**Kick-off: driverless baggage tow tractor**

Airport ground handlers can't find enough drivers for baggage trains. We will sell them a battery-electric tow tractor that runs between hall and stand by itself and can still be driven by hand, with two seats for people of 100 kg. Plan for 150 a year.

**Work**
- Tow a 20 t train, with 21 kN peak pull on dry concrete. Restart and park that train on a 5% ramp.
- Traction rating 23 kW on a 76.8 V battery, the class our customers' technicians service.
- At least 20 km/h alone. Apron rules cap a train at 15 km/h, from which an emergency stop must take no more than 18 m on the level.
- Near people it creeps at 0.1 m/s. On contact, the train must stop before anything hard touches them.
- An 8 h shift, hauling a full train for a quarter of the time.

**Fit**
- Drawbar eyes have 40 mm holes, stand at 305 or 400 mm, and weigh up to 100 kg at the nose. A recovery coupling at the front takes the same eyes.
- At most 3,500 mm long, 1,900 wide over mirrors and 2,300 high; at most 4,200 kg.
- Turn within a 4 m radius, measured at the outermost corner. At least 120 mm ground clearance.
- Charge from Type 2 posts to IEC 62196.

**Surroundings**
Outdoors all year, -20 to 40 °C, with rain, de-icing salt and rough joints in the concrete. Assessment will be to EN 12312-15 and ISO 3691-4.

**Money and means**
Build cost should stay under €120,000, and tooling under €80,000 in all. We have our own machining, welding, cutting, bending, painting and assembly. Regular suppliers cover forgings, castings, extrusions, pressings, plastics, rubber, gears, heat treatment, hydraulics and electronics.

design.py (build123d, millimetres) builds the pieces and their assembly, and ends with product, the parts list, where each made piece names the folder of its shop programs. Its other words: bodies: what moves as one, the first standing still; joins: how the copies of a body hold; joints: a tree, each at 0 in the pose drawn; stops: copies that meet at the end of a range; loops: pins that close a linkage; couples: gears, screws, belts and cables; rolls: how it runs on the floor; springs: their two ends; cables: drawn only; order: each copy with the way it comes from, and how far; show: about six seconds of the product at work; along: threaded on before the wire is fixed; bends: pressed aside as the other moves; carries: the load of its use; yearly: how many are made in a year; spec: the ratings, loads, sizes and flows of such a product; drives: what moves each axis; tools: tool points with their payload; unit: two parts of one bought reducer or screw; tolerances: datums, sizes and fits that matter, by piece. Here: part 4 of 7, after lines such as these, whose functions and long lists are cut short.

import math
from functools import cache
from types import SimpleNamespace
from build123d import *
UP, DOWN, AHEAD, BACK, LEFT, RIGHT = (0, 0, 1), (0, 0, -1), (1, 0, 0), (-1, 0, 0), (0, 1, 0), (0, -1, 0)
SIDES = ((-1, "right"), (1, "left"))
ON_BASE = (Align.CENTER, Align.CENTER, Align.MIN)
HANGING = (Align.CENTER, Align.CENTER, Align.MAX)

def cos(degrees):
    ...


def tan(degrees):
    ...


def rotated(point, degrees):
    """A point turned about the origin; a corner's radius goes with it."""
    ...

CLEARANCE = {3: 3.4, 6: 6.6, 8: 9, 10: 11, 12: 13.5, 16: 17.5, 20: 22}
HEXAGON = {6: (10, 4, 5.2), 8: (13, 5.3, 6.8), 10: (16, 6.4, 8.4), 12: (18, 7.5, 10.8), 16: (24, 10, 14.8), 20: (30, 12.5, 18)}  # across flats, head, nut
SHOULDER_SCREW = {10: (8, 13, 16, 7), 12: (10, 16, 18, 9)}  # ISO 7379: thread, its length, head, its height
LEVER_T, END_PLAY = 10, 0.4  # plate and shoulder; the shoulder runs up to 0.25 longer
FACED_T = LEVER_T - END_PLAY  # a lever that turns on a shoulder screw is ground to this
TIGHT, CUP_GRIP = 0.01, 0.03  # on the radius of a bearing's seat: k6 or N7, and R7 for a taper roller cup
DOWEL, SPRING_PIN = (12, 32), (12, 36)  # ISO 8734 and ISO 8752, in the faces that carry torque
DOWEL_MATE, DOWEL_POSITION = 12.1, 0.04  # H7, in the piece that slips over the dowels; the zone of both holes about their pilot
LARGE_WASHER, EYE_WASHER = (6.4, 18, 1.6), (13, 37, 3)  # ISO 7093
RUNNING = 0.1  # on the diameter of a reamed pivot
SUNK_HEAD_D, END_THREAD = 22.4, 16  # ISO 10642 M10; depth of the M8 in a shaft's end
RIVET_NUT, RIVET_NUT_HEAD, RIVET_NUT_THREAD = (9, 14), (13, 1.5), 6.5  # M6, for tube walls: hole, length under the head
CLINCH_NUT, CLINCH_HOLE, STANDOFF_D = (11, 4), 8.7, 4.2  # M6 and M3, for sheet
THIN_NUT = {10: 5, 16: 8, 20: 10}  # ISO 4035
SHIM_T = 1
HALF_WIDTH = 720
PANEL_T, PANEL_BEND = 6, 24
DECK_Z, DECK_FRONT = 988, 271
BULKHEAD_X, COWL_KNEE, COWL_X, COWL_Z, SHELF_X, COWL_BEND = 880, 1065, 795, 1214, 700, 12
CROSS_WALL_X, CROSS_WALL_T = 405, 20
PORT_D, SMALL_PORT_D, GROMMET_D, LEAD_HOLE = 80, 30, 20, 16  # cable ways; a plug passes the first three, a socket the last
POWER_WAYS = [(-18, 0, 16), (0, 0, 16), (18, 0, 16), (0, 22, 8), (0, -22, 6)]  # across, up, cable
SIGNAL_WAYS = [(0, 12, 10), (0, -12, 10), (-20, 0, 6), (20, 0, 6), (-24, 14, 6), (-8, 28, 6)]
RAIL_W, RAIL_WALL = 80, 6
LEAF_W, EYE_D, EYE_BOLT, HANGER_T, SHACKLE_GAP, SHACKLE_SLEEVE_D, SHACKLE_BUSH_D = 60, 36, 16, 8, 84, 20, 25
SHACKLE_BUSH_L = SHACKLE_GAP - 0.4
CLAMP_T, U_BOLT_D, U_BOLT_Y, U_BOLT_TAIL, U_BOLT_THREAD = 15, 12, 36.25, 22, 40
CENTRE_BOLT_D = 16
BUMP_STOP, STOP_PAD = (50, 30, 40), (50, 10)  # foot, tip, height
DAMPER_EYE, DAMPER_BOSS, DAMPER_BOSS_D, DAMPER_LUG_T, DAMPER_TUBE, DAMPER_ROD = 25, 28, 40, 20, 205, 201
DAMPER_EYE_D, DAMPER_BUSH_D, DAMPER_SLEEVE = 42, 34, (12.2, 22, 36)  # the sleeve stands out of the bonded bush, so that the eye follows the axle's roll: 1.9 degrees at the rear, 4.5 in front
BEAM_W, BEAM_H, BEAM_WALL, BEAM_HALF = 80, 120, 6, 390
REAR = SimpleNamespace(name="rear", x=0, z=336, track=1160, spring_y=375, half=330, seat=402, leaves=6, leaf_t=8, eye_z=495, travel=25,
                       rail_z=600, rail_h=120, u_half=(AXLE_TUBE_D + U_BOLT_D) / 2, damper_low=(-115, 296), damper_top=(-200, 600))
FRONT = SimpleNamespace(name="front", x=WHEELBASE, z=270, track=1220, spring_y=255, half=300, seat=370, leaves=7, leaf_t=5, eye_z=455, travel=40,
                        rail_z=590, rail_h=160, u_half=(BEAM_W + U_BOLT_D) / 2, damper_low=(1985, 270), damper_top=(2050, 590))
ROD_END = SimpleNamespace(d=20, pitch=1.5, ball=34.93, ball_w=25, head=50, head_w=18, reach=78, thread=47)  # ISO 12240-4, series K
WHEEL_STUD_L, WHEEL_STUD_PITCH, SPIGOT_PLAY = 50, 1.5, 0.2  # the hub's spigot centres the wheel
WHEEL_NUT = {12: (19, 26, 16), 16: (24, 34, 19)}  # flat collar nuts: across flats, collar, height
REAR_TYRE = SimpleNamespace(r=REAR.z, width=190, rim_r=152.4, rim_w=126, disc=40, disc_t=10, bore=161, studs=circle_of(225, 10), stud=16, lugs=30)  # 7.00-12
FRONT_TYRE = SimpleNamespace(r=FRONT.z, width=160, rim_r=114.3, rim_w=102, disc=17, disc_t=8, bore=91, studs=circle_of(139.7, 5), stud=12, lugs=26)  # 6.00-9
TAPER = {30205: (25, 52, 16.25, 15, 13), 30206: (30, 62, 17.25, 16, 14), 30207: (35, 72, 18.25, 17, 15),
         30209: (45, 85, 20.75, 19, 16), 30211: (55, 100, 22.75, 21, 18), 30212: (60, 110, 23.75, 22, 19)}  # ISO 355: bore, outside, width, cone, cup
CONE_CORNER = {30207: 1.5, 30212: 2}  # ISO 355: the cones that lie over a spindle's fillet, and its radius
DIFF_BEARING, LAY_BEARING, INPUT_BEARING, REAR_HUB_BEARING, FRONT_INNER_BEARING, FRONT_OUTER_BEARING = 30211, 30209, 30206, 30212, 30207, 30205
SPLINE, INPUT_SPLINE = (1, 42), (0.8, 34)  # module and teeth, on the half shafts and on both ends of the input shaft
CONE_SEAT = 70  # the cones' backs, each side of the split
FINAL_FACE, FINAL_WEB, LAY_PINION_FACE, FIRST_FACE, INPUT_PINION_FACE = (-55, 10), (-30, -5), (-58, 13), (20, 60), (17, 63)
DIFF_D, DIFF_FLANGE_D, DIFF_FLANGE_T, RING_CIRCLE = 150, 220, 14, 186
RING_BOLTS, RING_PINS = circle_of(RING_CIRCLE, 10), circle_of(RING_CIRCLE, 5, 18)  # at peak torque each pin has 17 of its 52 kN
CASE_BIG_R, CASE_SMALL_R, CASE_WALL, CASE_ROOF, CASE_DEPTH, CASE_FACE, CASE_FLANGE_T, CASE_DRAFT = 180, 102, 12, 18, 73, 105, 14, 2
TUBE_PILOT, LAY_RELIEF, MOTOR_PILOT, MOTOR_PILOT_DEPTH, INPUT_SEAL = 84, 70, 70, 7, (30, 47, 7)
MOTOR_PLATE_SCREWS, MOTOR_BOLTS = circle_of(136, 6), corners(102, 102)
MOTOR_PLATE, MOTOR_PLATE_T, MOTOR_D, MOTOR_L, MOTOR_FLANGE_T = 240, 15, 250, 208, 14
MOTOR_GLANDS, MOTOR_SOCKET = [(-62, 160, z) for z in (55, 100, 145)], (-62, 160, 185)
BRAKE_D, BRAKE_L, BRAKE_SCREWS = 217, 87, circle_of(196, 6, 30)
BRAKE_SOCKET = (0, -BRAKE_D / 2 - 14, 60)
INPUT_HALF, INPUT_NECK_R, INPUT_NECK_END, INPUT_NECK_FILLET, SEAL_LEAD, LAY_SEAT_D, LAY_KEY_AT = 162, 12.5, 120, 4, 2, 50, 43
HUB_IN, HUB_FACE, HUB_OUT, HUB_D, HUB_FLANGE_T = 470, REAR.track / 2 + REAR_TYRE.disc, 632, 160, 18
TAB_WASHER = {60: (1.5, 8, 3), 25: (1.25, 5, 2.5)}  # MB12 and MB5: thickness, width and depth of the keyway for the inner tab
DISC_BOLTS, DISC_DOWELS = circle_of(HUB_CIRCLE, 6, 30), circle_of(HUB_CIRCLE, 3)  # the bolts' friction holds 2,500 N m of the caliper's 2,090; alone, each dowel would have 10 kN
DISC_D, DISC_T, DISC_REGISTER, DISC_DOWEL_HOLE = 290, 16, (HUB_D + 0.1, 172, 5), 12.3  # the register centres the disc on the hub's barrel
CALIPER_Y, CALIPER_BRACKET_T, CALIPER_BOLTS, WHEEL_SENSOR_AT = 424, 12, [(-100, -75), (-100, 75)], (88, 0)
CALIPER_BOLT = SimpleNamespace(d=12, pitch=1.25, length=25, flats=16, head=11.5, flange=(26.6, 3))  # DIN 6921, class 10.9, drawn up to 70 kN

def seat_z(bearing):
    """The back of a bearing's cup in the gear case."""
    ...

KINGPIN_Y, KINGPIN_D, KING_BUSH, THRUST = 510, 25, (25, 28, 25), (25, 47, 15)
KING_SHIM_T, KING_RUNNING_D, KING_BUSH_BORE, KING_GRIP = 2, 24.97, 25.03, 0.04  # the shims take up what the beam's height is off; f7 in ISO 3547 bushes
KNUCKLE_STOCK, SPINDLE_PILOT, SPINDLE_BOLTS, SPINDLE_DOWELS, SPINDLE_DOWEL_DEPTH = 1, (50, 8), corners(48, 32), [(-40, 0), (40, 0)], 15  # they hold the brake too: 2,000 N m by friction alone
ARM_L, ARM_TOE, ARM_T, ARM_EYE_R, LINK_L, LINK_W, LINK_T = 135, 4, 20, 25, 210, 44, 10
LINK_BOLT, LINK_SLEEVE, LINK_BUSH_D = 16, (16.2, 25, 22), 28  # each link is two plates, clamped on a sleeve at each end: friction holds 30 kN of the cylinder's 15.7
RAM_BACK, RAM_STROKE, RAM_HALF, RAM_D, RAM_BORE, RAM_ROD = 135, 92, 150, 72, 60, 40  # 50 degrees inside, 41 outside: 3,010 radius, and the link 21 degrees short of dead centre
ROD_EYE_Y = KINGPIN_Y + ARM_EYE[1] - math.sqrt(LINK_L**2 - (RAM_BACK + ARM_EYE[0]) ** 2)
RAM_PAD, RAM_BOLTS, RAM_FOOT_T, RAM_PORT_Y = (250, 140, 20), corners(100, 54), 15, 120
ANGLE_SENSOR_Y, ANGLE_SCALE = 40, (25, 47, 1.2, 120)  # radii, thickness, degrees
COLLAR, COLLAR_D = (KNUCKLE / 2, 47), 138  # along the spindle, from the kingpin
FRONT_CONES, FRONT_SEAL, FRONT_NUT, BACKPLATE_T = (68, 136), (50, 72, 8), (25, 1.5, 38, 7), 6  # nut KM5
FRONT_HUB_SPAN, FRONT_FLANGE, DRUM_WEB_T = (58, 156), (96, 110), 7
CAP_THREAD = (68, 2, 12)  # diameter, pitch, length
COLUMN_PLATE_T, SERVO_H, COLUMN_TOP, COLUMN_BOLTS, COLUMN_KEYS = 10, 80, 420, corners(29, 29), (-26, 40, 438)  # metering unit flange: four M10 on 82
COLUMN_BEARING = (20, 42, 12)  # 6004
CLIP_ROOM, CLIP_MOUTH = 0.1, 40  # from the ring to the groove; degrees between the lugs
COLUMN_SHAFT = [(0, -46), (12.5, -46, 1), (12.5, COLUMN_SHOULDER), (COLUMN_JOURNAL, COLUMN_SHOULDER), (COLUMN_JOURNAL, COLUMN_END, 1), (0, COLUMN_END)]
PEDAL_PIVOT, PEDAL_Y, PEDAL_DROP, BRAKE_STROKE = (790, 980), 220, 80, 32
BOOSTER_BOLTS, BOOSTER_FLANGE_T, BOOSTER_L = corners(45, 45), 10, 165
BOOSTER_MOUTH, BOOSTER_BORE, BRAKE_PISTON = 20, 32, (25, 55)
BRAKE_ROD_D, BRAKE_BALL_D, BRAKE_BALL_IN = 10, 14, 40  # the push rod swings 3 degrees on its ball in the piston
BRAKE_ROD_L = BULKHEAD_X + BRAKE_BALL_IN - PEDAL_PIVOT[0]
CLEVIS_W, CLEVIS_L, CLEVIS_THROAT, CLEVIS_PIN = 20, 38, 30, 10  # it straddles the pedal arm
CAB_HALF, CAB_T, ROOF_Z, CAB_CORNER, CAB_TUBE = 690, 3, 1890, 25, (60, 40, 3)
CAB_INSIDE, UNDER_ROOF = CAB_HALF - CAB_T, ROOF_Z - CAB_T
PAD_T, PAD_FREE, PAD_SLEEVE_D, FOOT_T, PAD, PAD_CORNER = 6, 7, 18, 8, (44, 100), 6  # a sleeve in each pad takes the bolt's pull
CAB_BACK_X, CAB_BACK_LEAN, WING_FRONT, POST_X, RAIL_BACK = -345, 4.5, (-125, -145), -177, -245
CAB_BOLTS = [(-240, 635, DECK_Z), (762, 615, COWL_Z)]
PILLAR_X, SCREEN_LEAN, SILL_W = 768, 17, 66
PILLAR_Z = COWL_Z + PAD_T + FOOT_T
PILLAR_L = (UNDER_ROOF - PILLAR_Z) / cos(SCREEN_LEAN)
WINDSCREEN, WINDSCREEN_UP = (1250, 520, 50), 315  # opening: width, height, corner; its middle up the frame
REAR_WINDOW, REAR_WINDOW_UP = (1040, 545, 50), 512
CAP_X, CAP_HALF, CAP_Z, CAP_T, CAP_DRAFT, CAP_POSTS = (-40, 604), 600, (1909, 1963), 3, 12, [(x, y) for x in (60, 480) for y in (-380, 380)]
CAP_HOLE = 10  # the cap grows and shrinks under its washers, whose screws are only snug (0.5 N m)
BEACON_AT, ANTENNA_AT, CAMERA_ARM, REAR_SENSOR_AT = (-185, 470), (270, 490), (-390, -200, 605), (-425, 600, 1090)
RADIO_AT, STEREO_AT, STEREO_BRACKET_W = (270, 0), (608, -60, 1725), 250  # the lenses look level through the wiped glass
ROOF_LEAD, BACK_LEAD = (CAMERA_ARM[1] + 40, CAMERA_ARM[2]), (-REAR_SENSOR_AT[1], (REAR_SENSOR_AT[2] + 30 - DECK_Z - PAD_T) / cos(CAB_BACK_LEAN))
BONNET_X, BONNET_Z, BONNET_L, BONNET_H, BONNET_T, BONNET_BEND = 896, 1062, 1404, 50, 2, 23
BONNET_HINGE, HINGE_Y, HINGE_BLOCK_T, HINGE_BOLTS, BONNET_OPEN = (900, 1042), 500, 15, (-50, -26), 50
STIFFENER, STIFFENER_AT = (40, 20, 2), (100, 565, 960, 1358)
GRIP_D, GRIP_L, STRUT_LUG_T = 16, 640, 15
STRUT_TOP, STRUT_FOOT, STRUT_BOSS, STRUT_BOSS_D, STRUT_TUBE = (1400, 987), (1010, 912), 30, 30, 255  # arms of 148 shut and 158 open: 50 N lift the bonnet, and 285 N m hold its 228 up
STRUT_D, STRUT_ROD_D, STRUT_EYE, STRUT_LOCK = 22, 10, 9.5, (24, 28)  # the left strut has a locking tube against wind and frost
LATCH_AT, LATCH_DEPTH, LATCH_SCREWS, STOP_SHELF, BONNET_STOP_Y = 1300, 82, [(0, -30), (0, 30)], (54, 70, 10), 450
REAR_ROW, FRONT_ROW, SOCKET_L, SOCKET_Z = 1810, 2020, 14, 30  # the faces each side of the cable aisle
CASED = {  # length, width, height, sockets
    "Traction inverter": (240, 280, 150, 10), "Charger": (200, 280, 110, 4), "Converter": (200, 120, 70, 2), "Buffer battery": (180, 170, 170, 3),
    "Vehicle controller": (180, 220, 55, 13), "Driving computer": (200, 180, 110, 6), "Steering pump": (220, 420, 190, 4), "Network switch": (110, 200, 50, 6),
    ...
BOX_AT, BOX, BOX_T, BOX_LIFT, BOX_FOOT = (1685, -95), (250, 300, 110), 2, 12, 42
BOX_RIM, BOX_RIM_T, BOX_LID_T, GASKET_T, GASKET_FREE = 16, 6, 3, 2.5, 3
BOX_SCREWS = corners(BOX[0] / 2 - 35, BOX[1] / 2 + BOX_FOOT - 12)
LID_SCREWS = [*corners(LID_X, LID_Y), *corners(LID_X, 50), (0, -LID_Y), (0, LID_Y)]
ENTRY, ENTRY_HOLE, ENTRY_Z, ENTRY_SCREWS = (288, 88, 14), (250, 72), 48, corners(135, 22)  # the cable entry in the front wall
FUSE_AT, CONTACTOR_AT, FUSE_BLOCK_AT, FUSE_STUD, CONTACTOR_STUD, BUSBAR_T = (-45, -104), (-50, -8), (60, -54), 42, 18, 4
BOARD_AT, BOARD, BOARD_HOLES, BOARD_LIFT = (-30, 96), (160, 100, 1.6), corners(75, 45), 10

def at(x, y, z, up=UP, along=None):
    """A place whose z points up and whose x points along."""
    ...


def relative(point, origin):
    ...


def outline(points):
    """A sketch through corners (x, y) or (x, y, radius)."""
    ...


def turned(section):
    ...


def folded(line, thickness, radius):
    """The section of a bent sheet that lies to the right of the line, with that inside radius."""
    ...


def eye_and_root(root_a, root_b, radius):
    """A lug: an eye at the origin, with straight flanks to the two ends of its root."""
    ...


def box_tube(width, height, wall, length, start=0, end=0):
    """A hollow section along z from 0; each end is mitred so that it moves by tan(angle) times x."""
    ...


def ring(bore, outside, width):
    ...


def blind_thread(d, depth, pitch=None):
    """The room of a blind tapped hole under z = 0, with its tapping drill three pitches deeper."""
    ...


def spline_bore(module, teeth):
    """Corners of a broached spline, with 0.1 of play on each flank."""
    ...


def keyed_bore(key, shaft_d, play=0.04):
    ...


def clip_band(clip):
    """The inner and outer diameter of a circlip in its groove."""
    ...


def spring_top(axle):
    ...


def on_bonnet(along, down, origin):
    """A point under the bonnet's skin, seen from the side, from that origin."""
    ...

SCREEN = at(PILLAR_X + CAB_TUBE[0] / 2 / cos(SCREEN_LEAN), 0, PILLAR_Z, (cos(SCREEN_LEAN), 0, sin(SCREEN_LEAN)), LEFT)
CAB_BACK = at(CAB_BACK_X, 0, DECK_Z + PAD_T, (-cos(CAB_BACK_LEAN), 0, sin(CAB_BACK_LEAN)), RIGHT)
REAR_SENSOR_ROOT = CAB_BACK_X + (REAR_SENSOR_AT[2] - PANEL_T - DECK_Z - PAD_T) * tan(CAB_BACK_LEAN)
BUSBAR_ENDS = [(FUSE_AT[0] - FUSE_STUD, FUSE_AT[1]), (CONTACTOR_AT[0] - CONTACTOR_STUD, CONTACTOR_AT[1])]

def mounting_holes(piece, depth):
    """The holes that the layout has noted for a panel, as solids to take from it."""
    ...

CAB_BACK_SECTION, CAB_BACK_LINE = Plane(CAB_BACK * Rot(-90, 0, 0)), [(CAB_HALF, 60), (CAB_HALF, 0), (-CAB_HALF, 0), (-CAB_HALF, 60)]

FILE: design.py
@cache
def make_cab_back():
    """Back wall and both broad pillars, bent from one sheet."""
    height, bend = (UNDER_ROOF - DECK_Z - PAD_T) / cos(CAB_BACK_LEAN), CAB_CORNER + CAB_T
    bottom, top = [(CAB_BACK * Pos(0, up, -bend)).position for up in (0, height)]
    wing = [(bottom.X, bottom.Z), (WING_FRONT[0], bottom.Z, 10), (WING_FRONT[1], UNDER_ROOF - CAB_TUBE[0]), (WING_FRONT[1], UNDER_ROOF), (top.X, top.Z)]
    with BuildPart() as part:
        with BuildSketch(CAB_BACK_SECTION):
            add(folded(CAB_BACK_LINE, CAB_T, CAB_CORNER))
            Rectangle(4 * CAB_HALF, 2 * bend, mode=Mode.INTERSECT)
        extrude(amount=height)
        with BuildSketch(Plane.XZ.offset(CAB_INSIDE), Plane.XZ.offset(-CAB_HALF)):
            add(outline(wing))
        extrude(amount=CAB_T)
        with BuildSketch(Plane(CAB_BACK)):
            with Locations((0, REAR_WINDOW_UP)):
                RectangleRounded(*REAR_WINDOW)
            with Locations(BACK_LEAD):
                Circle(GROMMET_D / 2)
        extrude(amount=-CAB_T, mode=Mode.SUBTRACT)
    return part.part


@cache
def make_cab_foot():
    with BuildPart() as part:
        with BuildSketch():
            with Locations((22, 0)):
                RectangleRounded(170, 2 * (CAB_INSIDE - CAB_BOLTS[0][1]), 6)
            Circle(CLEARANCE[12] / 2, mode=Mode.SUBTRACT)
        extrude(amount=FOOT_T)
    return part.part


@cache
def make_cab_pad():
    with BuildPart() as part:
        with BuildSketch():
            RectangleRounded(*PAD, PAD_CORNER)
            Circle(PAD_SLEEVE_D / 2 + 0.5, mode=Mode.SUBTRACT)
        extrude(amount=PAD_FREE)
    return part.part


POST_L = UNDER_ROOF - CAB_TUBE[0] - DECK_Z - PAD_T - FOOT_T
CANT_L = PILLAR_X - CAB_TUBE[0] / 2 / cos(SCREEN_LEAN) - (UNDER_ROOF - CAB_TUBE[0] / 2 - PILLAR_Z) * tan(SCREEN_LEAN) - RAIL_BACK
HEADER_L = 2 * (CAB_INSIDE - CAB_TUBE[1])


@cache
def make_cab_post():
    return box_tube(*CAB_TUBE, POST_L)


@cache
def make_cant_rail():
    return box_tube(*CAB_TUBE, CANT_L, 0, -SCREEN_LEAN)


def pillar(piece):
    with BuildPart() as part:
        add(box_tube(*CAB_TUBE, PILLAR_L, -SCREEN_LEAN, -SCREEN_LEAN))
        add(mounting_holes(piece, CAB_TUBE[2]), mode=Mode.SUBTRACT)
    return part.part


@cache
def make_right_pillar():
    return pillar("Right pillar")


@cache
def make_left_pillar():
    return pillar("Left pillar")


@cache
def make_rear_header():
    with BuildPart() as part:
        add(box_tube(*CAB_TUBE, HEADER_L))
        add(mounting_holes("Rear header", CAB_TUBE[2]), mode=Mode.SUBTRACT)
    return part.part


@cache
def make_front_header():
    return box_tube(*CAB_TUBE, HEADER_L)

def behind_header(z):
    """A point on the plane of the front header's back, seen from the side, from the stereo camera."""
    return relative((PILLAR_X - CAB_TUBE[0] / 2 / cos(SCREEN_LEAN) - (z - PILLAR_Z) * tan(SCREEN_LEAN), z), STEREO_AT[::2])


STEREO_BRACKET_LINE = [behind_header(UNDER_ROOF - 30), behind_header(STEREO_AT[2] + PANEL_T), (CASED["Stereo camera"][0] / 2, PANEL_T)]


@cache
def make_stereo_bracket():
    with BuildPart() as part:
        with BuildSketch(Plane.XZ):
            add(folded(STEREO_BRACKET_LINE, PANEL_T, PANEL_T))
        extrude(amount=STEREO_BRACKET_W / 2, both=True)
        add(mounting_holes("Stereo bracket", PANEL_T), mode=Mode.SUBTRACT)
    return part.part


@cache
def make_screen_sill():
    with BuildPart() as part:
        with BuildSketch():
            RectangleRounded(SILL_W, 2 * CAB_HALF, 3)
            with Locations(*[(CAB_BOLTS[1][0] - PILLAR_X, s * CAB_BOLTS[1][1]) for s, _ in SIDES]):
                Circle(CLEARANCE[12] / 2, mode=Mode.SUBTRACT)
        extrude(amount=FOOT_T)
    return part.part


@cache
def make_screen_frame():
    with BuildPart() as part:
        with BuildSketch():
            Rectangle(2 * CAB_INSIDE, PILLAR_L - CAB_T * tan(SCREEN_LEAN), align=(Align.CENTER, Align.MIN))
            with Locations((0, WINDSCREEN_UP)):
                RectangleRounded(*WINDSCREEN, mode=Mode.SUBTRACT)
        extrude(amount=CAB_T)
        add(mounting_holes("Screen frame", CAB_T), mode=Mode.SUBTRACT)
    return part.part


@cache
def make_roof():
    back = CAB_BACK_X + (UNDER_ROOF - DECK_Z - PAD_T) * tan(CAB_BACK_LEAN)
    front = (SCREEN * Pos(0, PILLAR_L, CAB_T)).position.X + 2
    with BuildPart() as part:
        with BuildSketch():
            add(outline([(back, -CAB_HALF, CAB_CORNER + CAB_T), (front, -CAB_HALF, 6), (front, CAB_HALF, 6), (back, CAB_HALF, CAB_CORNER + CAB_T)]))
            with Locations(ROOF_LEAD):
                Circle(GROMMET_D / 2, mode=Mode.SUBTRACT)
        extrude(amount=CAB_T)
        add(mounting_holes("Roof", CAB_T), mode=Mode.SUBTRACT)
    return part.part


@cache
def make_camera_arm():
    with BuildPart() as part:
        with BuildSketch():
            reach = CAMERA_ARM[1] - CAMERA_ARM[0] - 40
            add(outline([(-32, -46, 12), (32, -46, 12), (60, -25, 20), (reach, -25, 6), (reach, 25, 6), (60, 25, 20), (32, 46, 12), (-32, 46, 12)]))
        extrude(amount=PANEL_T)
        add(mounting_holes("Camera arm", PANEL_T), mode=Mode.SUBTRACT)
    return part.part


@cache
def make_sensor_shelf():
    root = REAR_SENSOR_ROOT - REAR_SENSOR_AT[0]
    with BuildPart() as part:
        with BuildSketch():
            add(outline([(-42, -55, 15), (root, -55), (root, 55), (-42, 55, 15)]))
        extrude(amount=PANEL_T)
        add(mounting_holes("Sensor shelf", PANEL_T), mode=Mode.SUBTRACT)
    return part.part


@cache
def make_sensor_gusset():
    with BuildPart() as part:
        with BuildSketch():
            Polygon((0, 0), (-120, 0), (-120, -20), (-25, -80), (-80 * tan(CAB_BACK_LEAN), -80), align=None)
        extrude(amount=PANEL_T)
    return part.part


def cap_form(inset):
    """The roof cap as a solid, that much inside its skin."""
    with BuildPart() as part:
        with BuildSketch(), Locations((sum(CAP_X) / 2, 0)):
            slant = inset / cos(CAP_DRAFT)
            RectangleRounded(CAP_X[1] - CAP_X[0] - 2 * slant, 2 * (CAP_HALF - slant), 70 - slant)
        extrude(amount=CAP_Z[1] - CAP_Z[0] - inset, taper=CAP_DRAFT)
        fillet(part.edges().group_by(Axis.Z)[-1], 18 - inset)
    return part.part


@cache
def make_roof_cap():
    """A radome over the two satellite antennas and the radio's."""
    with BuildPart() as part:
        add(cap_form(0))
        add(cap_form(CAP_T), mode=Mode.SUBTRACT)
        with Locations(*CAP_POSTS):
            Hole(CAP_HOLE / 2)
    return part.part


# ================================================================ bonnet
BONNET_LINE = [(-HALF_WIDTH, -BONNET_H), (-HALF_WIDTH, 0), (HALF_WIDTH, 0), (HALF_WIDTH, -BONNET_H)]


@cache
def make_bonnet():
    with BuildPart() as part:
        with BuildSketch(Plane.YZ):
            add(folded(BONNET_LINE, BONNET_T, BONNET_BEND))
        extrude(amount=BONNET_L)
        with Locations((LATCH_AT, 0, 0)):
            Hole(22 / 2, 2 * BONNET_T)
            with Locations(*LATCH_SCREWS):
                Hole(CLEARANCE[6] / 2, 2 * BONNET_T)
    return part.part


@cache
def make_bonnet_nose():
    half = HALF_WIDTH - BONNET_T
    with BuildPart() as part:
        with BuildSketch():
            add(outline([(-half, -BONNET_H), (half, -BONNET_H), (half, -BONNET_T, BONNET_BEND), (-half, -BONNET_T, BONNET_BEND)]))
        extrude(amount=BONNET_T)
    return part.part


@cache
def make_bonnet_stiffener():
    return box_tube(*STIFFENER, 2 * CAB_HALF)


@cache
def make_bonnet_grip():
    with BuildPart() as part:
        Cylinder(GRIP_D / 2, GRIP_L, align=ON_BASE)
    return part.part


def against_stiffener(k, origin):
    """The lower and upper corner of a lug where it butts against that stiffener."""
    return [on_bonnet(STIFFENER_AT[k] - STIFFENER[0] / 2, down, origin) for down in (STIFFENER[1], 0)]


@cache
def make_hinge_block():
    root, low = BULKHEAD_X - BONNET_HINGE[0], HINGE_BOLTS[0] - 14
    with BuildPart() as part:
        with BuildSketch():
            add(outline([(root, low), (14, low, 8), (14, 14, 13.5), (-14, 14, 13.5), (-14, -8, 2), (root, -8)]))
            Circle(10 / 2, mode=Mode.SUBTRACT)
        extrude(amount=HINGE_BLOCK_T)
        with Locations(*[at(root, y, HINGE_BLOCK_T / 2, BACK) for y in HINGE_BOLTS]):
            add(blind_thread(8, 13), mode=Mode.SUBTRACT)
    return part.part


@cache
def make_bonnet_hinge():
    with BuildPart() as part:
        with BuildSketch():
            add(outline([on_bonnet(1, 0, BONNET_HINGE), (-14, 8, 8), (-14, -14, 13), (20, -14, 20), *against_stiffener(0, BONNET_HINGE)]))
            Circle((12 + RUNNING) / 2, mode=Mode.SUBTRACT)
        extrude(amount=FACED_T)
    return part.part


@cache
def make_strut_lug():
    heel, (low, high) = on_bonnet(STRUT_TOP[0] - BONNET_X - 45, 0, STRUT_TOP), against_stiffener(1, STRUT_TOP)
    with BuildPart() as part:
        with BuildSketch():
            add(eye_and_root(heel, low, 13))
            Polygon(heel, low, high, align=None)
            Circle(8 / 2, mode=Mode.SUBTRACT)
        extrude(amount=STRUT_LUG_T)
    return part.part


# ================================================================ power box
BOX_BASE_LINE = [(BOX[0] / 2, BOX[2]), (BOX[0] / 2, 0), (-BOX[0] / 2, 0), (-BOX[0] / 2, BOX[2])]
BOX_SIDE_LINE = [(BOX[1] / 2, BOX_LIFT + BOX[2]), (BOX[1] / 2, BOX_T), (BOX[1] / 2 + BOX_FOOT, BOX_T)]


@cache
def make_box_base():
    length, width, _ = BOX
    with BuildPart() as part:
        with BuildSketch(Plane.XZ):
            add(folded(BOX_BASE_LINE, BOX_T, BOX_T))
        extrude(amount=width / 2 - BOX_T, both=True)
        with BuildSketch(Plane(at(length / 2, 0, BOX_T + ENTRY_Z, AHEAD))):
            RectangleRounded(*ENTRY_HOLE, 6)
        extrude(amount=-BOX_T, mode=Mode.SUBTRACT)
        add(mounting_holes("Box base", BOX_T), mode=Mode.SUBTRACT)
    return part.part


@cache
def make_box_side():
    with BuildPart() as part:
        with BuildSketch(Plane.YZ):
            add(folded(BOX_SIDE_LINE, BOX_T, BOX_T))
        extrude(amount=BOX[0] / 2, both=True)
        with Locations(*[(x, y) for x, y in BOX_SCREWS if y > 0]):
            Hole(CLEARANCE[6] / 2, 2 * BOX_T)
    return part.part


def box_top(thickness, hole, open_middle=True):
    with BuildPart() as part:
        with BuildSketch():
            RectangleRounded(BOX[0] + 2 * BOX_RIM, BOX[1] + 2 * BOX_RIM, BOX_RIM / 2)
            if open_middle:
                Rectangle(BOX[0] - 2 * BOX_T, BOX[1] - 2 * BOX_T, mode=Mode.SUBTRACT)
            with Locations(*LID_SCREWS):
                Circle(hole / 2, mode=Mode.SUBTRACT)
        extrude(amount=thickness)
    return part.part


@cache
def make_box_rim():
    return box_top(BOX_RIM_T, 6)


@cache
def make_box_gasket():
    return box_top(GASKET_FREE, CLEARANCE[6])


@cache
def make_box_lid():
    return box_top(BOX_LID_T, CLEARANCE[6], open_middle=False)


@cache
def make_busbar():
    a, b = BUSBAR_ENDS
    with BuildPart() as part:
        with BuildSketch():
            SlotCenterPoint(((a[0] + b[0]) / 2, (a[1] + b[1]) / 2), b, 26)
            with Locations(a, b):
                Circle(CLEARANCE[8] / 2, mode=Mode.SUBTRACT)
        extrude(amount=BUSBAR_T)
    return part.part


@cache
def make_stop_board():
    with BuildPart() as part:
        with BuildSketch():
            Rectangle(*BOARD[:2])
            with Locations(*BOARD_HOLES):
                Circle(3.2 / 2, mode=Mode.SUBTRACT)
        extrude(amount=BOARD[2])
    return part.part


# ================================================================ standard parts
def shank(d, length):
    return turned([(0, 0), (0, -length), (d / 2, -length, 0.6), (d / 2, 0)])


def hexagon(flats, height):
    with BuildPart() as part:
        with BuildSketch():
            RegularPolygon(flats / 2, 6, major_radius=False)
        extrude(amount=height)
    return part.part


@cache
def make_hex_bolt(d, length):
    with BuildPart() as part:
        add([hexagon(*HEXAGON[d][:2]), shank(d, length)])
    return part.part


@cache
def make_caliper_bolt():
    with BuildPart() as part:
        add([hexagon(CALIPER_BOLT.flats, CALIPER_BOLT.head), shank(CALIPER_BOLT.d, CALIPER_BOLT.length)])
        Cylinder(CALIPER_BOLT.flange[0] / 2, CALIPER_BOLT.flange[1], align=ON_BASE)
    return part.part


def make_nut(d, locking=False):
    flats, _, height = HEXAGON[d]
    with BuildPart() as part:
        add(hexagon(flats, height))
        if locking:
            with Locations((0, 0, height)):
                Cone(0.47 * flats, 0.4 * flats, 0.3 * d, align=ON_BASE)
        Hole(d / 2)
    return part.part


@cache
def make_thin_nut(d):
    with BuildPart() as part:
        add(hexagon(HEXAGON[d][0], THIN_NUT[d]))
        Hole(d / 2)
    return part.part


@cache
def make_clinch_nut():
    d, height = CLINCH_NUT
    return turned([(3, -0.9), (CLINCH_HOLE / 2, -0.9), (CLINCH_HOLE / 2, 0), (d / 2, 0), (d / 2, height), (3, height)])


@cache
def make_rivet_nut():
    """The collar that its neck folds into behind the wall is left off"""
    (d, length), (head, height) = RIVET_NUT, RIVET_NUT_HEAD
    neck = RIVET_NUT_THREAD - length
    return turned([(3, -length), (d / 2, -length, 0.4), (d / 2, 0), (head / 2, 0), (head / 2, height), (3.6, height), (3.6, neck), (3, neck)])


@cache
def make_shim(bore, outside, thickness=SHIM_T):
    return ring(bore + 0.1, outside - 0.2, thickness)


def socket_head(section, top, key, depth):
    with BuildPart() as part:
        add(turned(section))
        with Locations((0, 0, top - depth)):
            add(hexagon(key, depth), mode=Mode.SUBTRACT)
    return part.part


@cache
def make_cap_screw(d, length):
    head, key = {6: (10, 5), 8: (13, 6), 10: (16, 8)}[d]
    return socket_head([(0, -length), (d / 2, -length, 0.6), (d / 2, 0), (head / 2, 0), (head / 2, d, 0.1 * d), (0, d)], d, key, 0.55 * d)


@cache
def make_button_screw(length):
    return socket_head([(0, -length), (3, -length, 0.6), (3, 0), (5.25, 0), (5.25, 0.5), (4.6, 1.6), (2.6, 3.3), (0, 3.3)], 3.3, 4, 2.1)


@cache
def make_countersunk_screw():
    return socket_head([(0, -30), (5, -30, 1), (5, -6.2), (SUNK_HEAD_D / 2, 0), (0, 0)], 0, 6, 4.4)


@cache
def make_pan_screw():
    return turned([(0, -6), (1.5, -6, 0.35), (1.5, 0), (2.8, 0), (2.8, 2.4, 1.2), (0, 2.4)])


@cache
def make_shoulder_screw(d, length):
    thread, tip, head, height = SHOULDER_SCREW[d]
    top = length + height
    return socket_head([(0, -tip), (thread / 2, -tip, 0.6), (thread / 2, 0), (d / 2, 0), (d / 2, top - height), (head / 2, top - height), (head / 2, top, 0.8), (0, top)], top, d / 2, height / 2)


@cache
def make_wheel_stud(d):
    with BuildPart() as part:
        add([hexagon(HEXAGON[d][0], 0.4 * d), shank(d, WHEEL_STUD_L)])
    return part.part


@cache
def make_wheel_nut(d):
    flats, collar, height = WHEEL_NUT[d]
    with BuildPart() as part:
        add([hexagon(flats, height), turned([(0, 0), (collar / 2, 0), (collar / 2, 0.3 * d, 1.5), (0, 0.3 * d)])])
        Hole(d / 2)
    return part.part


@cache
def make_spring_pin():
    d, length = SPRING_PIN
    with BuildPart() as part:
        add(turned([(0.3 * d, 0), (d / 2, 0, 1), (d / 2, length, 1), (0.3 * d, length)]))
        Box(d, 1, length, align=(Align.MIN, Align.CENTER, Align.MIN), mode=Mode.SUBTRACT)
    return part.part


@cache
def make_dowel(d, length):
    return turned([(0, 0), (d / 2, 0, 1), (d / 2, length, 1), (0, length)])


def cup_race(bearing, z):
    bore, outside = TAPER[bearing][:2]
    return outside / 2 - 0.2 * (outside - bore) + z * tan(14)


@cache
def make_cup(bearing):
    _, outside, _, _, cup = TAPER[bearing]
    return turned([(cup_race(bearing, 0), 0), (outside / 2, 0, 1), (outside / 2, cup), (cup_race(bearing, cup), cup)])


@cache
def make_cone(bearing):
    bore, outside, width, cone, _ = TAPER[bearing]
    roller, middle = 0.21 * (outside - bore), width - 0.54 * cone
    centre = cup_race(bearing, middle) - (roller / 2 + 0.05) / cos(14)
    race = lambda z: centre - roller / 2 / cos(14) + 0.3 + (z - middle) * tan(14)
    low, high = width - cone, width - 0.14 * cone
    with BuildPart() as part:
        add(turned([(bore / 2, low), (race(low), low), (race(high), high), (race(high) + 0.4 * roller, high), (race(high) + 0.4 * roller, width), (bore / 2, width, CONE_CORNER.get(bearing, 1))]))
        with BuildSketch(Plane.XZ), Locations((centre, middle)):
            Rectangle(roller, 0.6 * cone, rotation=-14)
        revolve(axis=Axis.Z)
    return part.part


@cache
def make_lip_seal(bore, outside, width):
    middle = (bore + outside) / 4
    return turned([(bore / 2, 0), (outside / 2, 0, 0.5), (outside / 2, width), (middle + 2, width), (middle + 2, 2.5), (middle - 2, 2.5), (middle - 2, width - 1), (bore / 2, width - 1)])


@cache
def make_slotted_nut(thread, _pitch, outside, height):
    with BuildPart() as part:
        add(turned([(thread / 2, 0), (outside / 2, 0, 2.5), (outside / 2, height, 0.5), (thread / 2, height)]))
        with PolarLocations(outside / 2, 4):
            Box(6, 7, height, align=ON_BASE, mode=Mode.SUBTRACT)
    return part.part


@cache
def make_tab_washer(thread, _pitch, outside, height):
    """One tab lies in the spindle's keyway; another is bent into a slot of the nut."""
    thickness, width, depth = TAB_WASHER[thread]
    with BuildPart() as part:
        with BuildSketch():
            Circle(outside / 2 - 1.3)
            with Locations(*[Rot(0, 0, angle) * Pos(outside / 2 - 1, 0) for angle in range(30, 360, 30)]):
                Rectangle(6, 0.8 * width)
            Circle(thread / 2 + 0.1, mode=Mode.SUBTRACT)
            with Locations((thread / 2 + 0.3, 0)):
                Rectangle(2 * depth, width - 0.2)
        extrude(amount=thickness)
        with Locations((outside / 2 - 2.8, 0, 0)):
            Box(thickness, 6.6, 0.8 * height, align=(Align.MIN, Align.CENTER, Align.MIN))
    return part.part


@cache
def make_kingpin_bush():
    return ring(KING_BUSH_BORE, *KING_BUSH[1:])


@cache
def make_link_bush():
    return ring(LINK_SLEEVE[1] + RUNNING, LINK_BUSH_D, ARM_T)


@cache
def make_link_sleeve():
    return ring(*LINK_SLEEVE)


@cache
def make_thrust_washer():
    return turned([(THRUST[0] / 2 + 0.05, 11), (THRUST[1] / 2, 11), (THRUST[1] / 2, THRUST[2], 0.5), (THRUST[0] / 2 + 0.05, THRUST[2])])


@cache
def make_thrust_race():
    with BuildPart() as part:
        add(ring(THRUST[0] + 2, THRUST[1], 4))
        with Locations((0, 0, 7.2)):
            Torus(18.5, 3.77)
    return part.part


@cache
def make_column_bearing_inner():
    return ring(COLUMN_BEARING[0], 27, COLUMN_BEARING[2])


@cache
def make_column_bearing_outer():
    return ring(27.1, *COLUMN_BEARING[1:])


def make_circlip(clip):
    with BuildPart() as part:
        with BuildSketch():
            inner, outer = clip_band(clip)
            Circle(outer / 2)
            Circle(inner / 2, mode=Mode.SUBTRACT)
            Polygon((0, 0), *(rotated((outer, 0), s * CLIP_MOUTH / 2) for s, _ in SIDES), align=None, mode=Mode.SUBTRACT)
            eye = clip.groove / 2 + (clip.lug / 2 + 0.1) * (-1 if clip.inside else 1)
            with Locations(*[rotated((eye, 0), s * CLIP_MOUTH / 2) for s, _ in SIDES]):
                Circle(clip.lug / 2)
                Circle(clip.hole / 2, mode=Mode.SUBTRACT)
        extrude(amount=clip.t)
    return part.part


@cache
def make_oil_plug():
    with BuildPart() as part:
        add([hexagon(22, 8), shank(16, 16)])
    return part.part


@cache
def make_breather():
    with BuildPart() as part:
        add([make_oil_plug(), turned([(0, 8), (5, 8), (5, 16), (10, 16), (10, 26, 3), (0, 26)])])
    return part.part


@cache
def make_standoff():
    return ring(3, STANDOFF_D, BOX_T + BOARD_LIFT)


@cache
def make_pad_sleeve():
    return ring(13, PAD_SLEEVE_D, PAD_T)


CAP_POST_L = CAP_Z[1] - CAP_T - ROOF_Z


@cache
def make_cap_post():
    with BuildPart() as part:
        add([hexagon(14, CAP_POST_L), shank(6, 8)])
        with Locations((0, 0, CAP_POST_L)):
            Hole(6 / 2, 18)
    return part.part


@cache
def make_large_washer():
    return ring(*LARGE_WASHER)


@cache
def make_eye_washer():
    return ring(*EYE_WASHER)


@cache
def make_cable_bush(d, length, wall=4, rim=5):
    """The lip that snaps in behind the panel is left off"""
    return turned([(d / 2 - wall, -length), (d / 2, -length, 1), (d / 2, 0), (d / 2 + rim, 0), (d / 2 + rim, 3, 1), (d / 2 - wall, 3, 1)])


def gland(ways):
    """A split insert that grips each cable where it leaves the frame for the axle."""
    with BuildPart() as part:
        add(make_cable_bush(PORT_D, CROSS_WALL_T))
        Cylinder(PORT_D / 2 - 2, CROSS_WALL_T, align=HANGING)
        for x, y, d in ways:
            with Locations((x, y)):
                Hole(d / 2 + 0.25)
    return part.part


@cache
def make_power_gland():
    return gland(POWER_WAYS)


@cache
def make_signal_gland():
    return gland(SIGNAL_WAYS)


# ================================================================ bought running gear
def tyre(size):
    half, rim, r, bead = size.width / 2, size.rim_r, size.r, size.rim_w / 2
    side = [(rim, bead), (rim + 18, bead), ((rim + r) / 2 - 8, half + 3, 90), (r - 4, half - 6, 26), (r, half - 42)]
    lining = [(r - 26, half - 26, 22), ((rim + r) / 2 - 8, half - 14, 60), (rim + 20, bead - 16), (rim, bead - 16)]
    across = lambda points: [(p[0], -p[1], *p[2:]) for p in points[::-1]]
    with BuildPart() as part:
        with BuildSketch(Plane.XZ):
            add(outline(side + across(side) + across(lining) + lining))
            with Locations((r, -0.24 * half), (r, 0.24 * half)):
                Rectangle(22, 9, mode=Mode.SUBTRACT)
        revolve(axis=Axis.Z)
        for way in (-1, 1):
            with PolarLocations(r, size.lugs, 180 / size.lugs * (way > 0) + 3), Locations((0, 0, way * half)):
                Box(26, 14, 0.95 * half, mode=Mode.SUBTRACT)
    return part.part


def rim(size):
    r, half, disc = size.rim_r, size.rim_w / 2, size.disc
    section = [(r, -half), (r + 16, -half), (r + 16, -half - 6, 2), (r - 6, -half - 6, 3), (r - 6, disc), (size.bore / 2, disc), (size.bore / 2, disc + size.disc_t),
               (r - 6, disc + size.disc_t), (r - 6, half + 6, 3), (r + 16, half + 6, 2), (r + 16, half), (r, half)]
    with BuildPart() as part:
        add(turned(section))
        with Locations(*size.studs):
            Hole(CLEARANCE[size.stud] / 2)
    return part.part


@cache
def make_rear_tyre():
    return tyre(REAR_TYRE)


@cache
def make_front_tyre():
    return tyre(FRONT_TYRE)


@cache
def make_rear_rim():
    return rim(REAR_TYRE)


@cache
def make_front_rim():
    return rim(FRONT_TYRE)


def leaf_spring(axle):
    """Semi-elliptic, with its bushes and centre bolt; the fixed eye is at +x."""
    flat, stack, eye = 85, axle.leaves * axle.leaf_t, axle.eye_z - axle.seat
    face = lambda x, leaves: (x, stack - leaves * axle.leaf_t + (eye - EYE_D / 2 - stack) * ((x - flat) / (axle.half - flat)) ** 2)
    ends = [axle.half - (axle.half - flat) * k / axle.leaves for k in range(axle.leaves)] + [flat]
    with BuildPart() as part:
        with BuildSketch(Plane.XZ):
            with BuildLine():
                Polyline(face(flat, axle.leaves), (0, 0), (0, stack), face(flat, 0))
                ThreePointArc(face(flat, 0), face((flat + axle.half) / 2, 0), face(axle.half, 0))
                for k, (a, b) in enumerate(zip(ends, ends[1:])):
                    Line(face(a, k), face(a, k + 1))
                    ThreePointArc(face(a, k + 1), face((a + b) / 2, k + 1), face(b, k + 1))
            make_face()
            with Locations((axle.half, eye)):
                Circle(EYE_D / 2 + axle.leaf_t - 0.5)
            mirror(about=Plane.YZ)
        extrude(amount=LEAF_W / 2, both=True)
        with Locations((0, 0, -8)):
            Cylinder(CENTRE_BOLT_D / 2, stack + 20, align=ON_BASE)
        for x, length in ((axle.half, RAIL_W - 0.2), (-axle.half, SHACKLE_GAP - 0.2)):
            with Locations(at(x, 0, eye, LEFT)):
                Cylinder(EYE_D / 2 - 2, length)
                Hole(EYE_BOLT / 2 + 0.1, length)
    return part.part


@cache
def make_rear_spring():
    return leaf_spring(REAR)


@cache
def make_front_spring():
    return leaf_spring(FRONT)


def u_bolt_shape(axle):
    """Top of the legs, bottom of the bow and its bend radius, on the wire's centre line."""
    top = spring_top(axle) + CLAMP_T + U_BOLT_TAIL - axle.z
    return (top, -axle.u_half, axle.u_half) if axle is REAR else (top, -(BEAM_H + U_BOLT_D) / 2, 2 * BEAM_WALL + U_BOLT_D / 2)


def u_bolt(axle):
    top, bottom, bend = u_bolt_shape(axle)
    half = axle.u_half
    with BuildPart() as part:
        with BuildLine(Plane.XZ):
            if axle is REAR:
                Line((-half, top), (-half, 0))
                ThreePointArc((-half, 0), (0, bottom), (half, 0))
                Line((half, 0), (half, top))
            else:
                FilletPolyline((-half, top), (-half, bottom), (half, bottom), (half, top), radius=bend)
        with BuildSketch(Plane.XY.offset(top)), Locations((-half, 0)):
            Circle(U_BOLT_D / 2)
        sweep()
    return part.part


@cache
def make_rear_u_bolt():
    return u_bolt(REAR)


@cache
def make_front_u_bolt():
    return u_bolt(FRONT)


@cache
def make_shackle_bush():
    return ring(SHACKLE_SLEEVE_D + RUNNING, SHACKLE_BUSH_D, SHACKLE_BUSH_L)


@cache
def make_shackle_sleeve():
    """The bolt clamps the shackle plates on this sleeve, which turns in the bush."""
    return ring(EYE_BOLT + 0.2, SHACKLE_SLEEVE_D, SHACKLE_GAP)


@cache
def make_bump_stop():
    foot, tip, height = BUMP_STOP
    return turned([(0, -14), (5, -14, 0.6), (5, 0), (foot / 2, 0), (foot / 2, 8), (tip / 2, height), (0, height)])


def with_eye(section, bore, outside, width):
    """A turned body along z with a pivot eye across its origin."""
    with BuildPart() as part:
        add(turned(section))
        with Locations(at(0, 0, 0, AHEAD)):
            Cylinder(outside / 2, width)
            Hole(bore / 2, width)
    return part.part


@cache
def make_damper_tube():
    return with_eye([(0, 18), (10, 18), (10, 50), (23, 50, 4), (23, DAMPER_TUBE, 2), (8.05, DAMPER_TUBE), (8.05, DAMPER_TUBE - 8), (16, DAMPER_TUBE - 8), (16, 58), (0, 58)],
                    DAMPER_BUSH_D, DAMPER_EYE_D, DAMPER_EYE)


@cache
def make_damper_rod():
    return with_eye([(0, 18), (10, 18), (10, 30), (26, 30, 2), (26, 160), (24.5, 160), (24.5, 34), (8, 34), (8, DAMPER_ROD - 16), (15.95, DAMPER_ROD - 16), (15.95, DAMPER_ROD), (0, DAMPER_ROD)],
                    DAMPER_BUSH_D, DAMPER_EYE_D, DAMPER_EYE)


def centred_ring(bore, outside, width):
    return turned([(bore / 2, -width / 2), (outside / 2, -width / 2, 0.5), (outside / 2, width / 2, 0.5), (bore / 2, width / 2)])


@cache
def make_damper_bush():
    return centred_ring(DAMPER_SLEEVE[1] + RUNNING, DAMPER_BUSH_D, DAMPER_EYE)


@cache
def make_damper_sleeve():
    return centred_ring(*DAMPER_SLEEVE)


@cache
def make_rod_end():
    r, neck = ROD_END.d / 2, ROD_END.reach - ROD_END.thread
    with BuildPart() as part:
        with Locations(at(0, 0, 0, AHEAD)):
            Cylinder(ROD_END.head / 2, ROD_END.head_w)
        fillet(part.edges().filter_by(GeomType.CIRCLE), 2.5)
        add(turned([(0, 21), (11.5, 21), (11, 26.5), (r, neck), (r, ROD_END.reach, 1), (0, ROD_END.reach)]))
        Sphere(ROD_END.ball / 2 + 0.03, mode=Mode.SUBTRACT)
    return part.part


@cache
def make_rod_end_ball():
    with BuildPart() as part:
        with BuildSketch():
            Circle(ROD_END.ball / 2)
            with Locations((0, ROD_END.d / 2)):
                Rectangle(ROD_END.ball_w, ROD_END.ball, align=(Align.CENTER, Align.MIN), mode=Mode.INTERSECT)
        revolve(axis=Axis.X)
    return part.part


def strut_length(opening):
    return math.dist(rotated(relative(STRUT_TOP, BONNET_HINGE), opening), relative(STRUT_FOOT, BONNET_HINGE))


def strut_half(section):
    return with_eye(section, 10 + RUNNING, 20, STRUT_EYE)


@cache
def make_gas_strut_tube():
    r, gland = STRUT_D / 2, STRUT_ROD_D / 2 + 0.03
    return strut_half([(0, 7), (4, 7), (4, 25), (r, 25, 2), (r, STRUT_TUBE), (gland, STRUT_TUBE), (gland, STRUT_TUBE - 8), (r - 1.5, STRUT_TUBE - 8), (r - 1.5, 30), (0, 30)])


@cache
def make_gas_strut_rod():
    r, bore, piston = STRUT_ROD_D / 2, STRUT_D / 2 - 1.54, strut_length(BONNET_OPEN) - STRUT_TUBE + 8
    return strut_half([(0, 7), (4, 7), (4, 20), (r, 20), (r, piston), (bore, piston), (bore, piston + 10), (0, piston + 10)])


@cache
def make_locking_strut_rod():
    """Fully out, its sprung locking tube tips under the pressure tube's end and props it until a hand pushes it back; it is drawn in line"""
    inner, outer, end = STRUT_LOCK[0] / 2, STRUT_LOCK[1] / 2, strut_length(BONNET_OPEN) - STRUT_TUBE - 2
    with BuildPart() as part:
        add([make_gas_strut_rod(), turned([(0, 25), (outer, 25, 2), (outer, end), (inner, end), (inner, 30), (0, 30)])])
    return part.part


@cache
def make_differential_case():
    """With its cross pin and two bevel pinions; the teeth are left off"""
    flange, journal = FINAL_WEB[0] - DIFF_FLANGE_T, seat_z(DIFF_BEARING)
    end = lambda s: [(DIFF_D / 2, s * 64, 6), (33, s * 64), (33, s * CONE_SEAT), (27.5 + TIGHT, s * CONE_SEAT), (27.5 + TIGHT, s * journal, 1), (22.6, s * journal), (22.6, s * 61), (28.04, s * 61), (28.04, s * 50.1), (62, s * 50.1)]
    with BuildPart() as part:
        add(turned([(DIFF_D / 2, FINAL_WEB[0]), *end(1), *end(-1)[::-1], (DIFF_D / 2, flange), (DIFF_FLANGE_D / 2, flange, 1), (DIFF_FLANGE_D / 2, FINAL_WEB[0], 1)]))
        with Locations(*RING_BOLTS, *RING_PINS):
            Hole(12 / 2)
        with Locations(at(0, 0, 20, LEFT)):
            Hole(22, DIFF_D)
        with Locations(at(0, 0, 0, AHEAD)):
            Cylinder(10, DIFF_D - 10)
        with Locations(at(0, 0, 0, AHEAD), at(0, 0, 0, BACK)):
            add(turned([(0, 33), (21.5, 33), (32.5, 50), (20, 57), (0, 57)]))
    return part.part


@cache
def make_side_gear():
    with BuildPart() as part:
        add(turned([(0, 22), (33, 22), (50, 33), (50, 42), (42, 50), (28, 50), (28, 60), (0, 60)]))
        with BuildSketch():
            Polygon(*spline_bore(*SPLINE), align=None)
        extrude(amount=60, mode=Mode.SUBTRACT)
    return part.part


@cache
def make_motor_stator():
    """Case, winding, end shields, terminal box and resolver of the traction motor."""
    r, pilot = MOTOR_D / 2, MOTOR_PLATE_T + MOTOR_PILOT_DEPTH - 1
    with BuildPart() as part:
        with BuildSketch():
            RectangleRounded(MOTOR_PLATE, MOTOR_PLATE, 18)
        extrude(amount=MOTOR_FLANGE_T)
        add(turned([(0, -pilot), (MOTOR_PILOT / 2 - 0.02, -pilot, 1), (MOTOR_PILOT / 2 - 0.02, 1), (r - 12, 1), (r - 12, MOTOR_L - 14, 6), (45, MOTOR_L - 14), (45, MOTOR_L, 3), (0, MOTOR_L)]))
        with Locations(*[(0, 0, z) for z in range(26, MOTOR_L - 24, 14)]):
            Cylinder(r, 5, align=ON_BASE)
        with Locations((0, 145, 118)):
            Box(90, 80, 160)
        for (x, y, z), d in [(gland, 28) for gland in MOTOR_GLANDS] + [(MOTOR_SOCKET, 18)]:
            with Locations(at(x, y, z, AHEAD)):
                Cylinder(d / 2, 20, align=ON_BASE)
        add(turned([(0, -pilot), (22.55, -pilot), (22.55, 18), (100, 18), (100, 42), (72.6, 42), (72.6, 158), (100, 158), (100, 180), (22.55, 180), (22.55, 200), (0, 200)]), mode=Mode.SUBTRACT)
        with Locations(*MOTOR_BOLTS):
            Hole(CLEARANCE[12] / 2, MOTOR_FLANGE_T)
    return part.part

@cache
def make_motor_rotor():
    depth = INPUT_HALF - CASE_FACE - MOTOR_PLATE_T + 3
    with BuildPart() as part:
        add(turned([(0, -8), (22.5, -8), (22.5, 18.2), (28, 18.2), (28, 42), (72, 42), (72, 158), (28, 158), (28, 179.8), (22.5, 179.8), (22.5, 198), (0, 198)]))
        with BuildSketch(Plane.XY.offset(-8)):
            Polygon(*spline_bore(*INPUT_SPLINE), align=None)
        extrude(amount=depth + 8, mode=Mode.SUBTRACT)
    return part.part


@cache
def make_parking_brake():
    pilot = MOTOR_PLATE_T + MOTOR_PILOT_DEPTH - 1
    with BuildPart() as part:
        add(turned([(24, -pilot), (MOTOR_PILOT / 2 - 0.02, -pilot, 1), (MOTOR_PILOT / 2 - 0.02, 0), (BRAKE_D / 2, 0, 2), (BRAKE_D / 2, BRAKE_L, 3), (0, BRAKE_L), (0, 64), (22.55, 64), (22.55, 22.2),
                    (88, 22.2), (88, 11.8), (24, 11.8)]))
        with Locations(at(*BRAKE_SOCKET, LEFT)):
            Cylinder(9, SOCKET_L + 1, align=ON_BASE)
        with Locations(*BRAKE_SCREWS):
            Hole(CLEARANCE[8] / 2)
    return part.part


@cache
def make_parking_brake_disc():
    with BuildPart() as part:
        add(turned([(0, -6), (22.5, -6), (22.5, 12), (87, 12), (87, 22), (22.5, 22), (22.5, 44), (0, 44)]))
        with BuildSketch():
            Polygon(*spline_bore(*INPUT_SPLINE), align=None)
        extrude(amount=44, both=True, mode=Mode.SUBTRACT)
    return part.part


@cache
def make_brake_disc():
    bore, rim, height = DISC_REGISTER
    with BuildPart() as part:
        add(turned([(57, 0), (DISC_D / 2, 0, 1), (DISC_D / 2, DISC_T, 1), (rim / 2, DISC_T), (rim / 2, DISC_T + height), (bore / 2, DISC_T + height, 0.5), (bore / 2, DISC_T), (57, DISC_T)]))
        with Locations(*DISC_BOLTS):
            Hole(CLEARANCE[10] / 2)
        with Locations(*DISC_DOWELS):
            Hole(DISC_DOWEL_HOLE / 2)
        with PolarLocations(WHEEL_SENSOR_AT[0], 40):
            Box(14, 7, 4, align=ON_BASE, mode=Mode.SUBTRACT)
    return part.part


@cache
def make_brake_caliper():
    near = HUB_IN - DISC_T - CALIPER_Y - CALIPER_BRACKET_T
    with BuildPart() as part:
        with BuildSketch():
            add(outline([(-176, -50, 20), (-125, -60), (-116, -90, 14), (-85, -90, 14), (-85, 90, 14), (-116, 90, 14), (-125, 60), (-176, 50, 20)]))
        extrude(amount=near - 3)
        with BuildSketch(), Locations((-138, 0)):
            RectangleRounded(76, 96, 20)
        extrude(amount=near + DISC_T + 20)
        with Locations((0, 0, near - 0.3)):
            Cylinder(DISC_D / 2 + 4, DISC_T + 0.6, align=ON_BASE, mode=Mode.SUBTRACT)
        with Locations((-130, 0, 0)):
            Cylinder(33, 28, align=HANGING)
        with Locations(*CALIPER_BOLTS):
            Hole(12 / 2)
    return part.part


FRONT_BRAKE_INLET = (80, 0, -12)


@cache
def make_front_brake():
    """Backplate with its shoes, wheel cylinder and adjuster."""
    with BuildPart() as part:
        add(ring(52, 196, BACKPLATE_T))
        with BuildSketch(Plane.XY.offset(9)):
            Circle(89.6)
            Circle(78, mode=Mode.SUBTRACT)
            Rectangle(200, 40, mode=Mode.SUBTRACT)
        extrude(amount=34)
        with Locations((72, 0, BACKPLATE_T), (-72, 0, BACKPLATE_T)):
            Box(22, 56, 30, align=ON_BASE)
        with Locations(FRONT_BRAKE_INLET):
            Cylinder(9, -FRONT_BRAKE_INLET[2], align=ON_BASE)
        with Locations(*SPINDLE_BOLTS):
            Hole(CLEARANCE[12] / 2, BACKPLATE_T)
        with Locations(*SPINDLE_DOWELS):
            Hole(DOWEL_MATE / 2, BACKPLATE_T)
    return part.part


@cache
def make_brake_drum():
    deep = COLLAR[1] + BACKPLATE_T + 2 - FRONT_FLANGE[1]
    with BuildPart() as part:
        add(turned([(FRONT_TYRE.bore / 2, 0), (90, 0), (90, deep, 1), (98, deep), (98, DRUM_WEB_T, 4), (FRONT_TYRE.bore / 2, DRUM_WEB_T)]))
        with Locations(*FRONT_TYRE.studs):
            Hole(CLEARANCE[FRONT_TYRE.stud] / 2)
    return part.part


@cache
def make_hub_cap():
    r, length = CAP_THREAD[0] / 2, CAP_THREAD[2]
    with BuildPart() as part:
        add([turned([(0, 0), (r, 0), (r, -length), (r + 3, -length), (r + 3, 3, 2), (0, 3)]), hexagon(36, 11)])
    return part.part


@cache
def make_angle_scale():
    inner, outer, thickness, degrees = ANGLE_SCALE
    with BuildPart() as part:
        Cylinder(outer, thickness, arc_size=degrees, rotation=(0, 0, -degrees / 2), align=None)
        Hole(inner)
    return part.part


@cache
def make_steering_cylinder():
    foot, room = RAM_BACK - BEAM_W / 2 - RAM_PAD[2], RAM_STROKE + 12
    with BuildPart() as part:
        Cylinder(RAM_D / 2, 2 * RAM_HALF)
        with Locations((foot, 0, 0)):
            Box(RAM_FOOT_T, RAM_PAD[1], RAM_PAD[0], align=(Align.MAX, Align.CENTER, Align.CENTER))
        for s, _ in SIDES:
            with Locations((0, 0, s * RAM_BOLTS[-1][0])):
                Box(foot, 50, 30, align=(Align.MIN, Align.CENTER, Align.CENTER))
            with Locations(at(0, 0, s * RAM_PORT_Y, RIGHT)):
                Cylinder(12, RAM_D / 2 + SOCKET_L, align=ON_BASE)
        Cylinder(RAM_BORE / 2, 2 * room, mode=Mode.SUBTRACT)
        Hole(RAM_ROD / 2 + 0.04)
        with Locations(*[at(foot, y, z, AHEAD) for z, y in RAM_BOLTS]):
            Hole(CLEARANCE[12] / 2, RAM_FOOT_T)
    return part.part


@cache
def make_steering_rod():
    """With an eye at each end, bored for its bush."""
    with BuildPart() as part:
        Cylinder(RAM_ROD / 2, 2 * (ROD_EYE_Y - ARM_EYE_R - 3))
        Cylinder(RAM_BORE / 2 - 0.04, 24)
        for s, _ in SIDES:
            with Locations(at(0, 0, s * ROD_EYE_Y, RIGHT, (0, 0, -s))):
                Cylinder(ARM_EYE_R, ARM_T)
                Box(ARM_EYE_R + 3, 34, ARM_T, align=(Align.MIN, Align.CENTER, Align.CENTER))
                Hole(LINK_BUSH_D / 2, ARM_T)
    return part.part


@cache
def make_hall_sensor(length):
    with BuildPart() as part:
        add([hexagon(17, 6), shank(12, length), turned([(0, 6), (6, 6), (6, 6 + SOCKET_L, 1), (0, 6 + SOCKET_L)])])
    return part.part


# ================================================================ bought controls
BOOSTER_PORTS = {circuit: [(s * 14, -62, z) for s, _ in SIDES] for circuit, z in (("rear", 95), ("front", 135))}  # each station of the master cylinder serves one axle
BOOSTER_SOCKETS = {name: (-44, y, 135) for name, y in (("dash", 26), ("stop", 0), ("battery", -26))}


@cache
def make_brake_booster():
    """Electric booster with its tandem master cylinder and reservoir."""
    with BuildPart() as part:
        with BuildSketch():
            RectangleRounded(116, 116, 12)
        extrude(amount=BOOSTER_FLANGE_T)
        Cylinder(46, 75, align=ON_BASE)
        with Locations((0, 0, 70)):
            Box(60, 96, BOOSTER_L - 70, align=ON_BASE)
        with Locations((0, 72, 120)):
            Box(64, 50, 80)
        with Locations(at(0, 97, 120, LEFT)):
            Cylinder(18, 12, align=ON_BASE)
        with Locations(*[at(*port, LEFT) for ports in BOOSTER_PORTS.values() for port in ports]):
            Cylinder(9, 20, align=ON_BASE)
        with Locations(*[at(*place, AHEAD) for place in BOOSTER_SOCKETS.values()]):
            Cylinder(10, 20, align=ON_BASE)
        back, front = BRAKE_PISTON
        Cylinder(BOOSTER_MOUTH / 2, back, align=ON_BASE, mode=Mode.SUBTRACT)
        with Locations((0, 0, back)):
            Cylinder(BOOSTER_BORE / 2, front - back + BRAKE_STROKE, align=ON_BASE, mode=Mode.SUBTRACT)
        with Locations(*BOOSTER_BOLTS):
            Hole(CLEARANCE[8] / 2, BOOSTER_FLANGE_T)
    return part.part


@cache
def make_brake_piston():
    (back, front), r, mouth = BRAKE_PISTON, BOOSTER_BORE / 2 - 0.04, BRAKE_ROD_D / 2 + 1.2
    with BuildPart() as part:
        add(turned([(mouth, back), (r, back), (r, front), (0, front), (0, BRAKE_BALL_IN), (mouth, BRAKE_BALL_IN)]))
        with Locations((0, 0, BRAKE_BALL_IN)):
            Sphere(BRAKE_BALL_D / 2 + 0.03, mode=Mode.SUBTRACT)
    return part.part


@cache
def make_brake_rod():
    """The booster's push rod, from its ball to its clevis."""
    with BuildPart() as part:
        Sphere(BRAKE_BALL_D / 2)
        Cylinder(BRAKE_ROD_D / 2, BRAKE_ROD_L - CLEVIS_L, align=HANGING)
        with Locations(at(0, 0, -BRAKE_ROD_L, AHEAD, UP)):
            Cylinder(CLEVIS_W / 2, CLEVIS_W)
            Box(CLEVIS_L, CLEVIS_W, CLEVIS_W, align=(Align.MIN, Align.CENTER, Align.CENTER))
            Box(2 * CLEVIS_THROAT, 2 * CLEVIS_W, LEVER_T, mode=Mode.SUBTRACT)
            Hole(CLEVIS_PIN / 2 + 0.02, CLEVIS_W)
    return part.part


METERING_PORTS = [(x, 45 + SOCKET_L, z) for z in (-75, -105) for x in (-18, 18)]


@cache
def make_metering_unit():
    with BuildPart() as part:
        with BuildSketch(Plane.XY.offset(-COLUMN_PLATE_T)):
            RectangleRounded(90, 90, 12)
        extrude(amount=-130)
        with Locations(*[at(*port, RIGHT) for port in METERING_PORTS]):
            Cylinder(12, SOCKET_L + 1, align=ON_BASE)
        with Locations((0, 0, -COLUMN_PLATE_T)):
            Hole(20.04, 44)
            with Locations(*COLUMN_BOLTS):
                Hole(10 / 2, 26)
    return part.part


@cache
def make_metering_spool():
    with BuildPart() as part:
        add(turned([(0, -53.9), (20, -53.9), (20, -COLUMN_PLATE_T), (0, -COLUMN_PLATE_T)]))
        with BuildSketch():
            add(keyed_bore("column", 25))
        extrude(amount=COLUMN_SHAFT[0][1], mode=Mode.SUBTRACT)
    return part.part


SERVO_MOTOR = (20, 171, SERVO_H / 2)
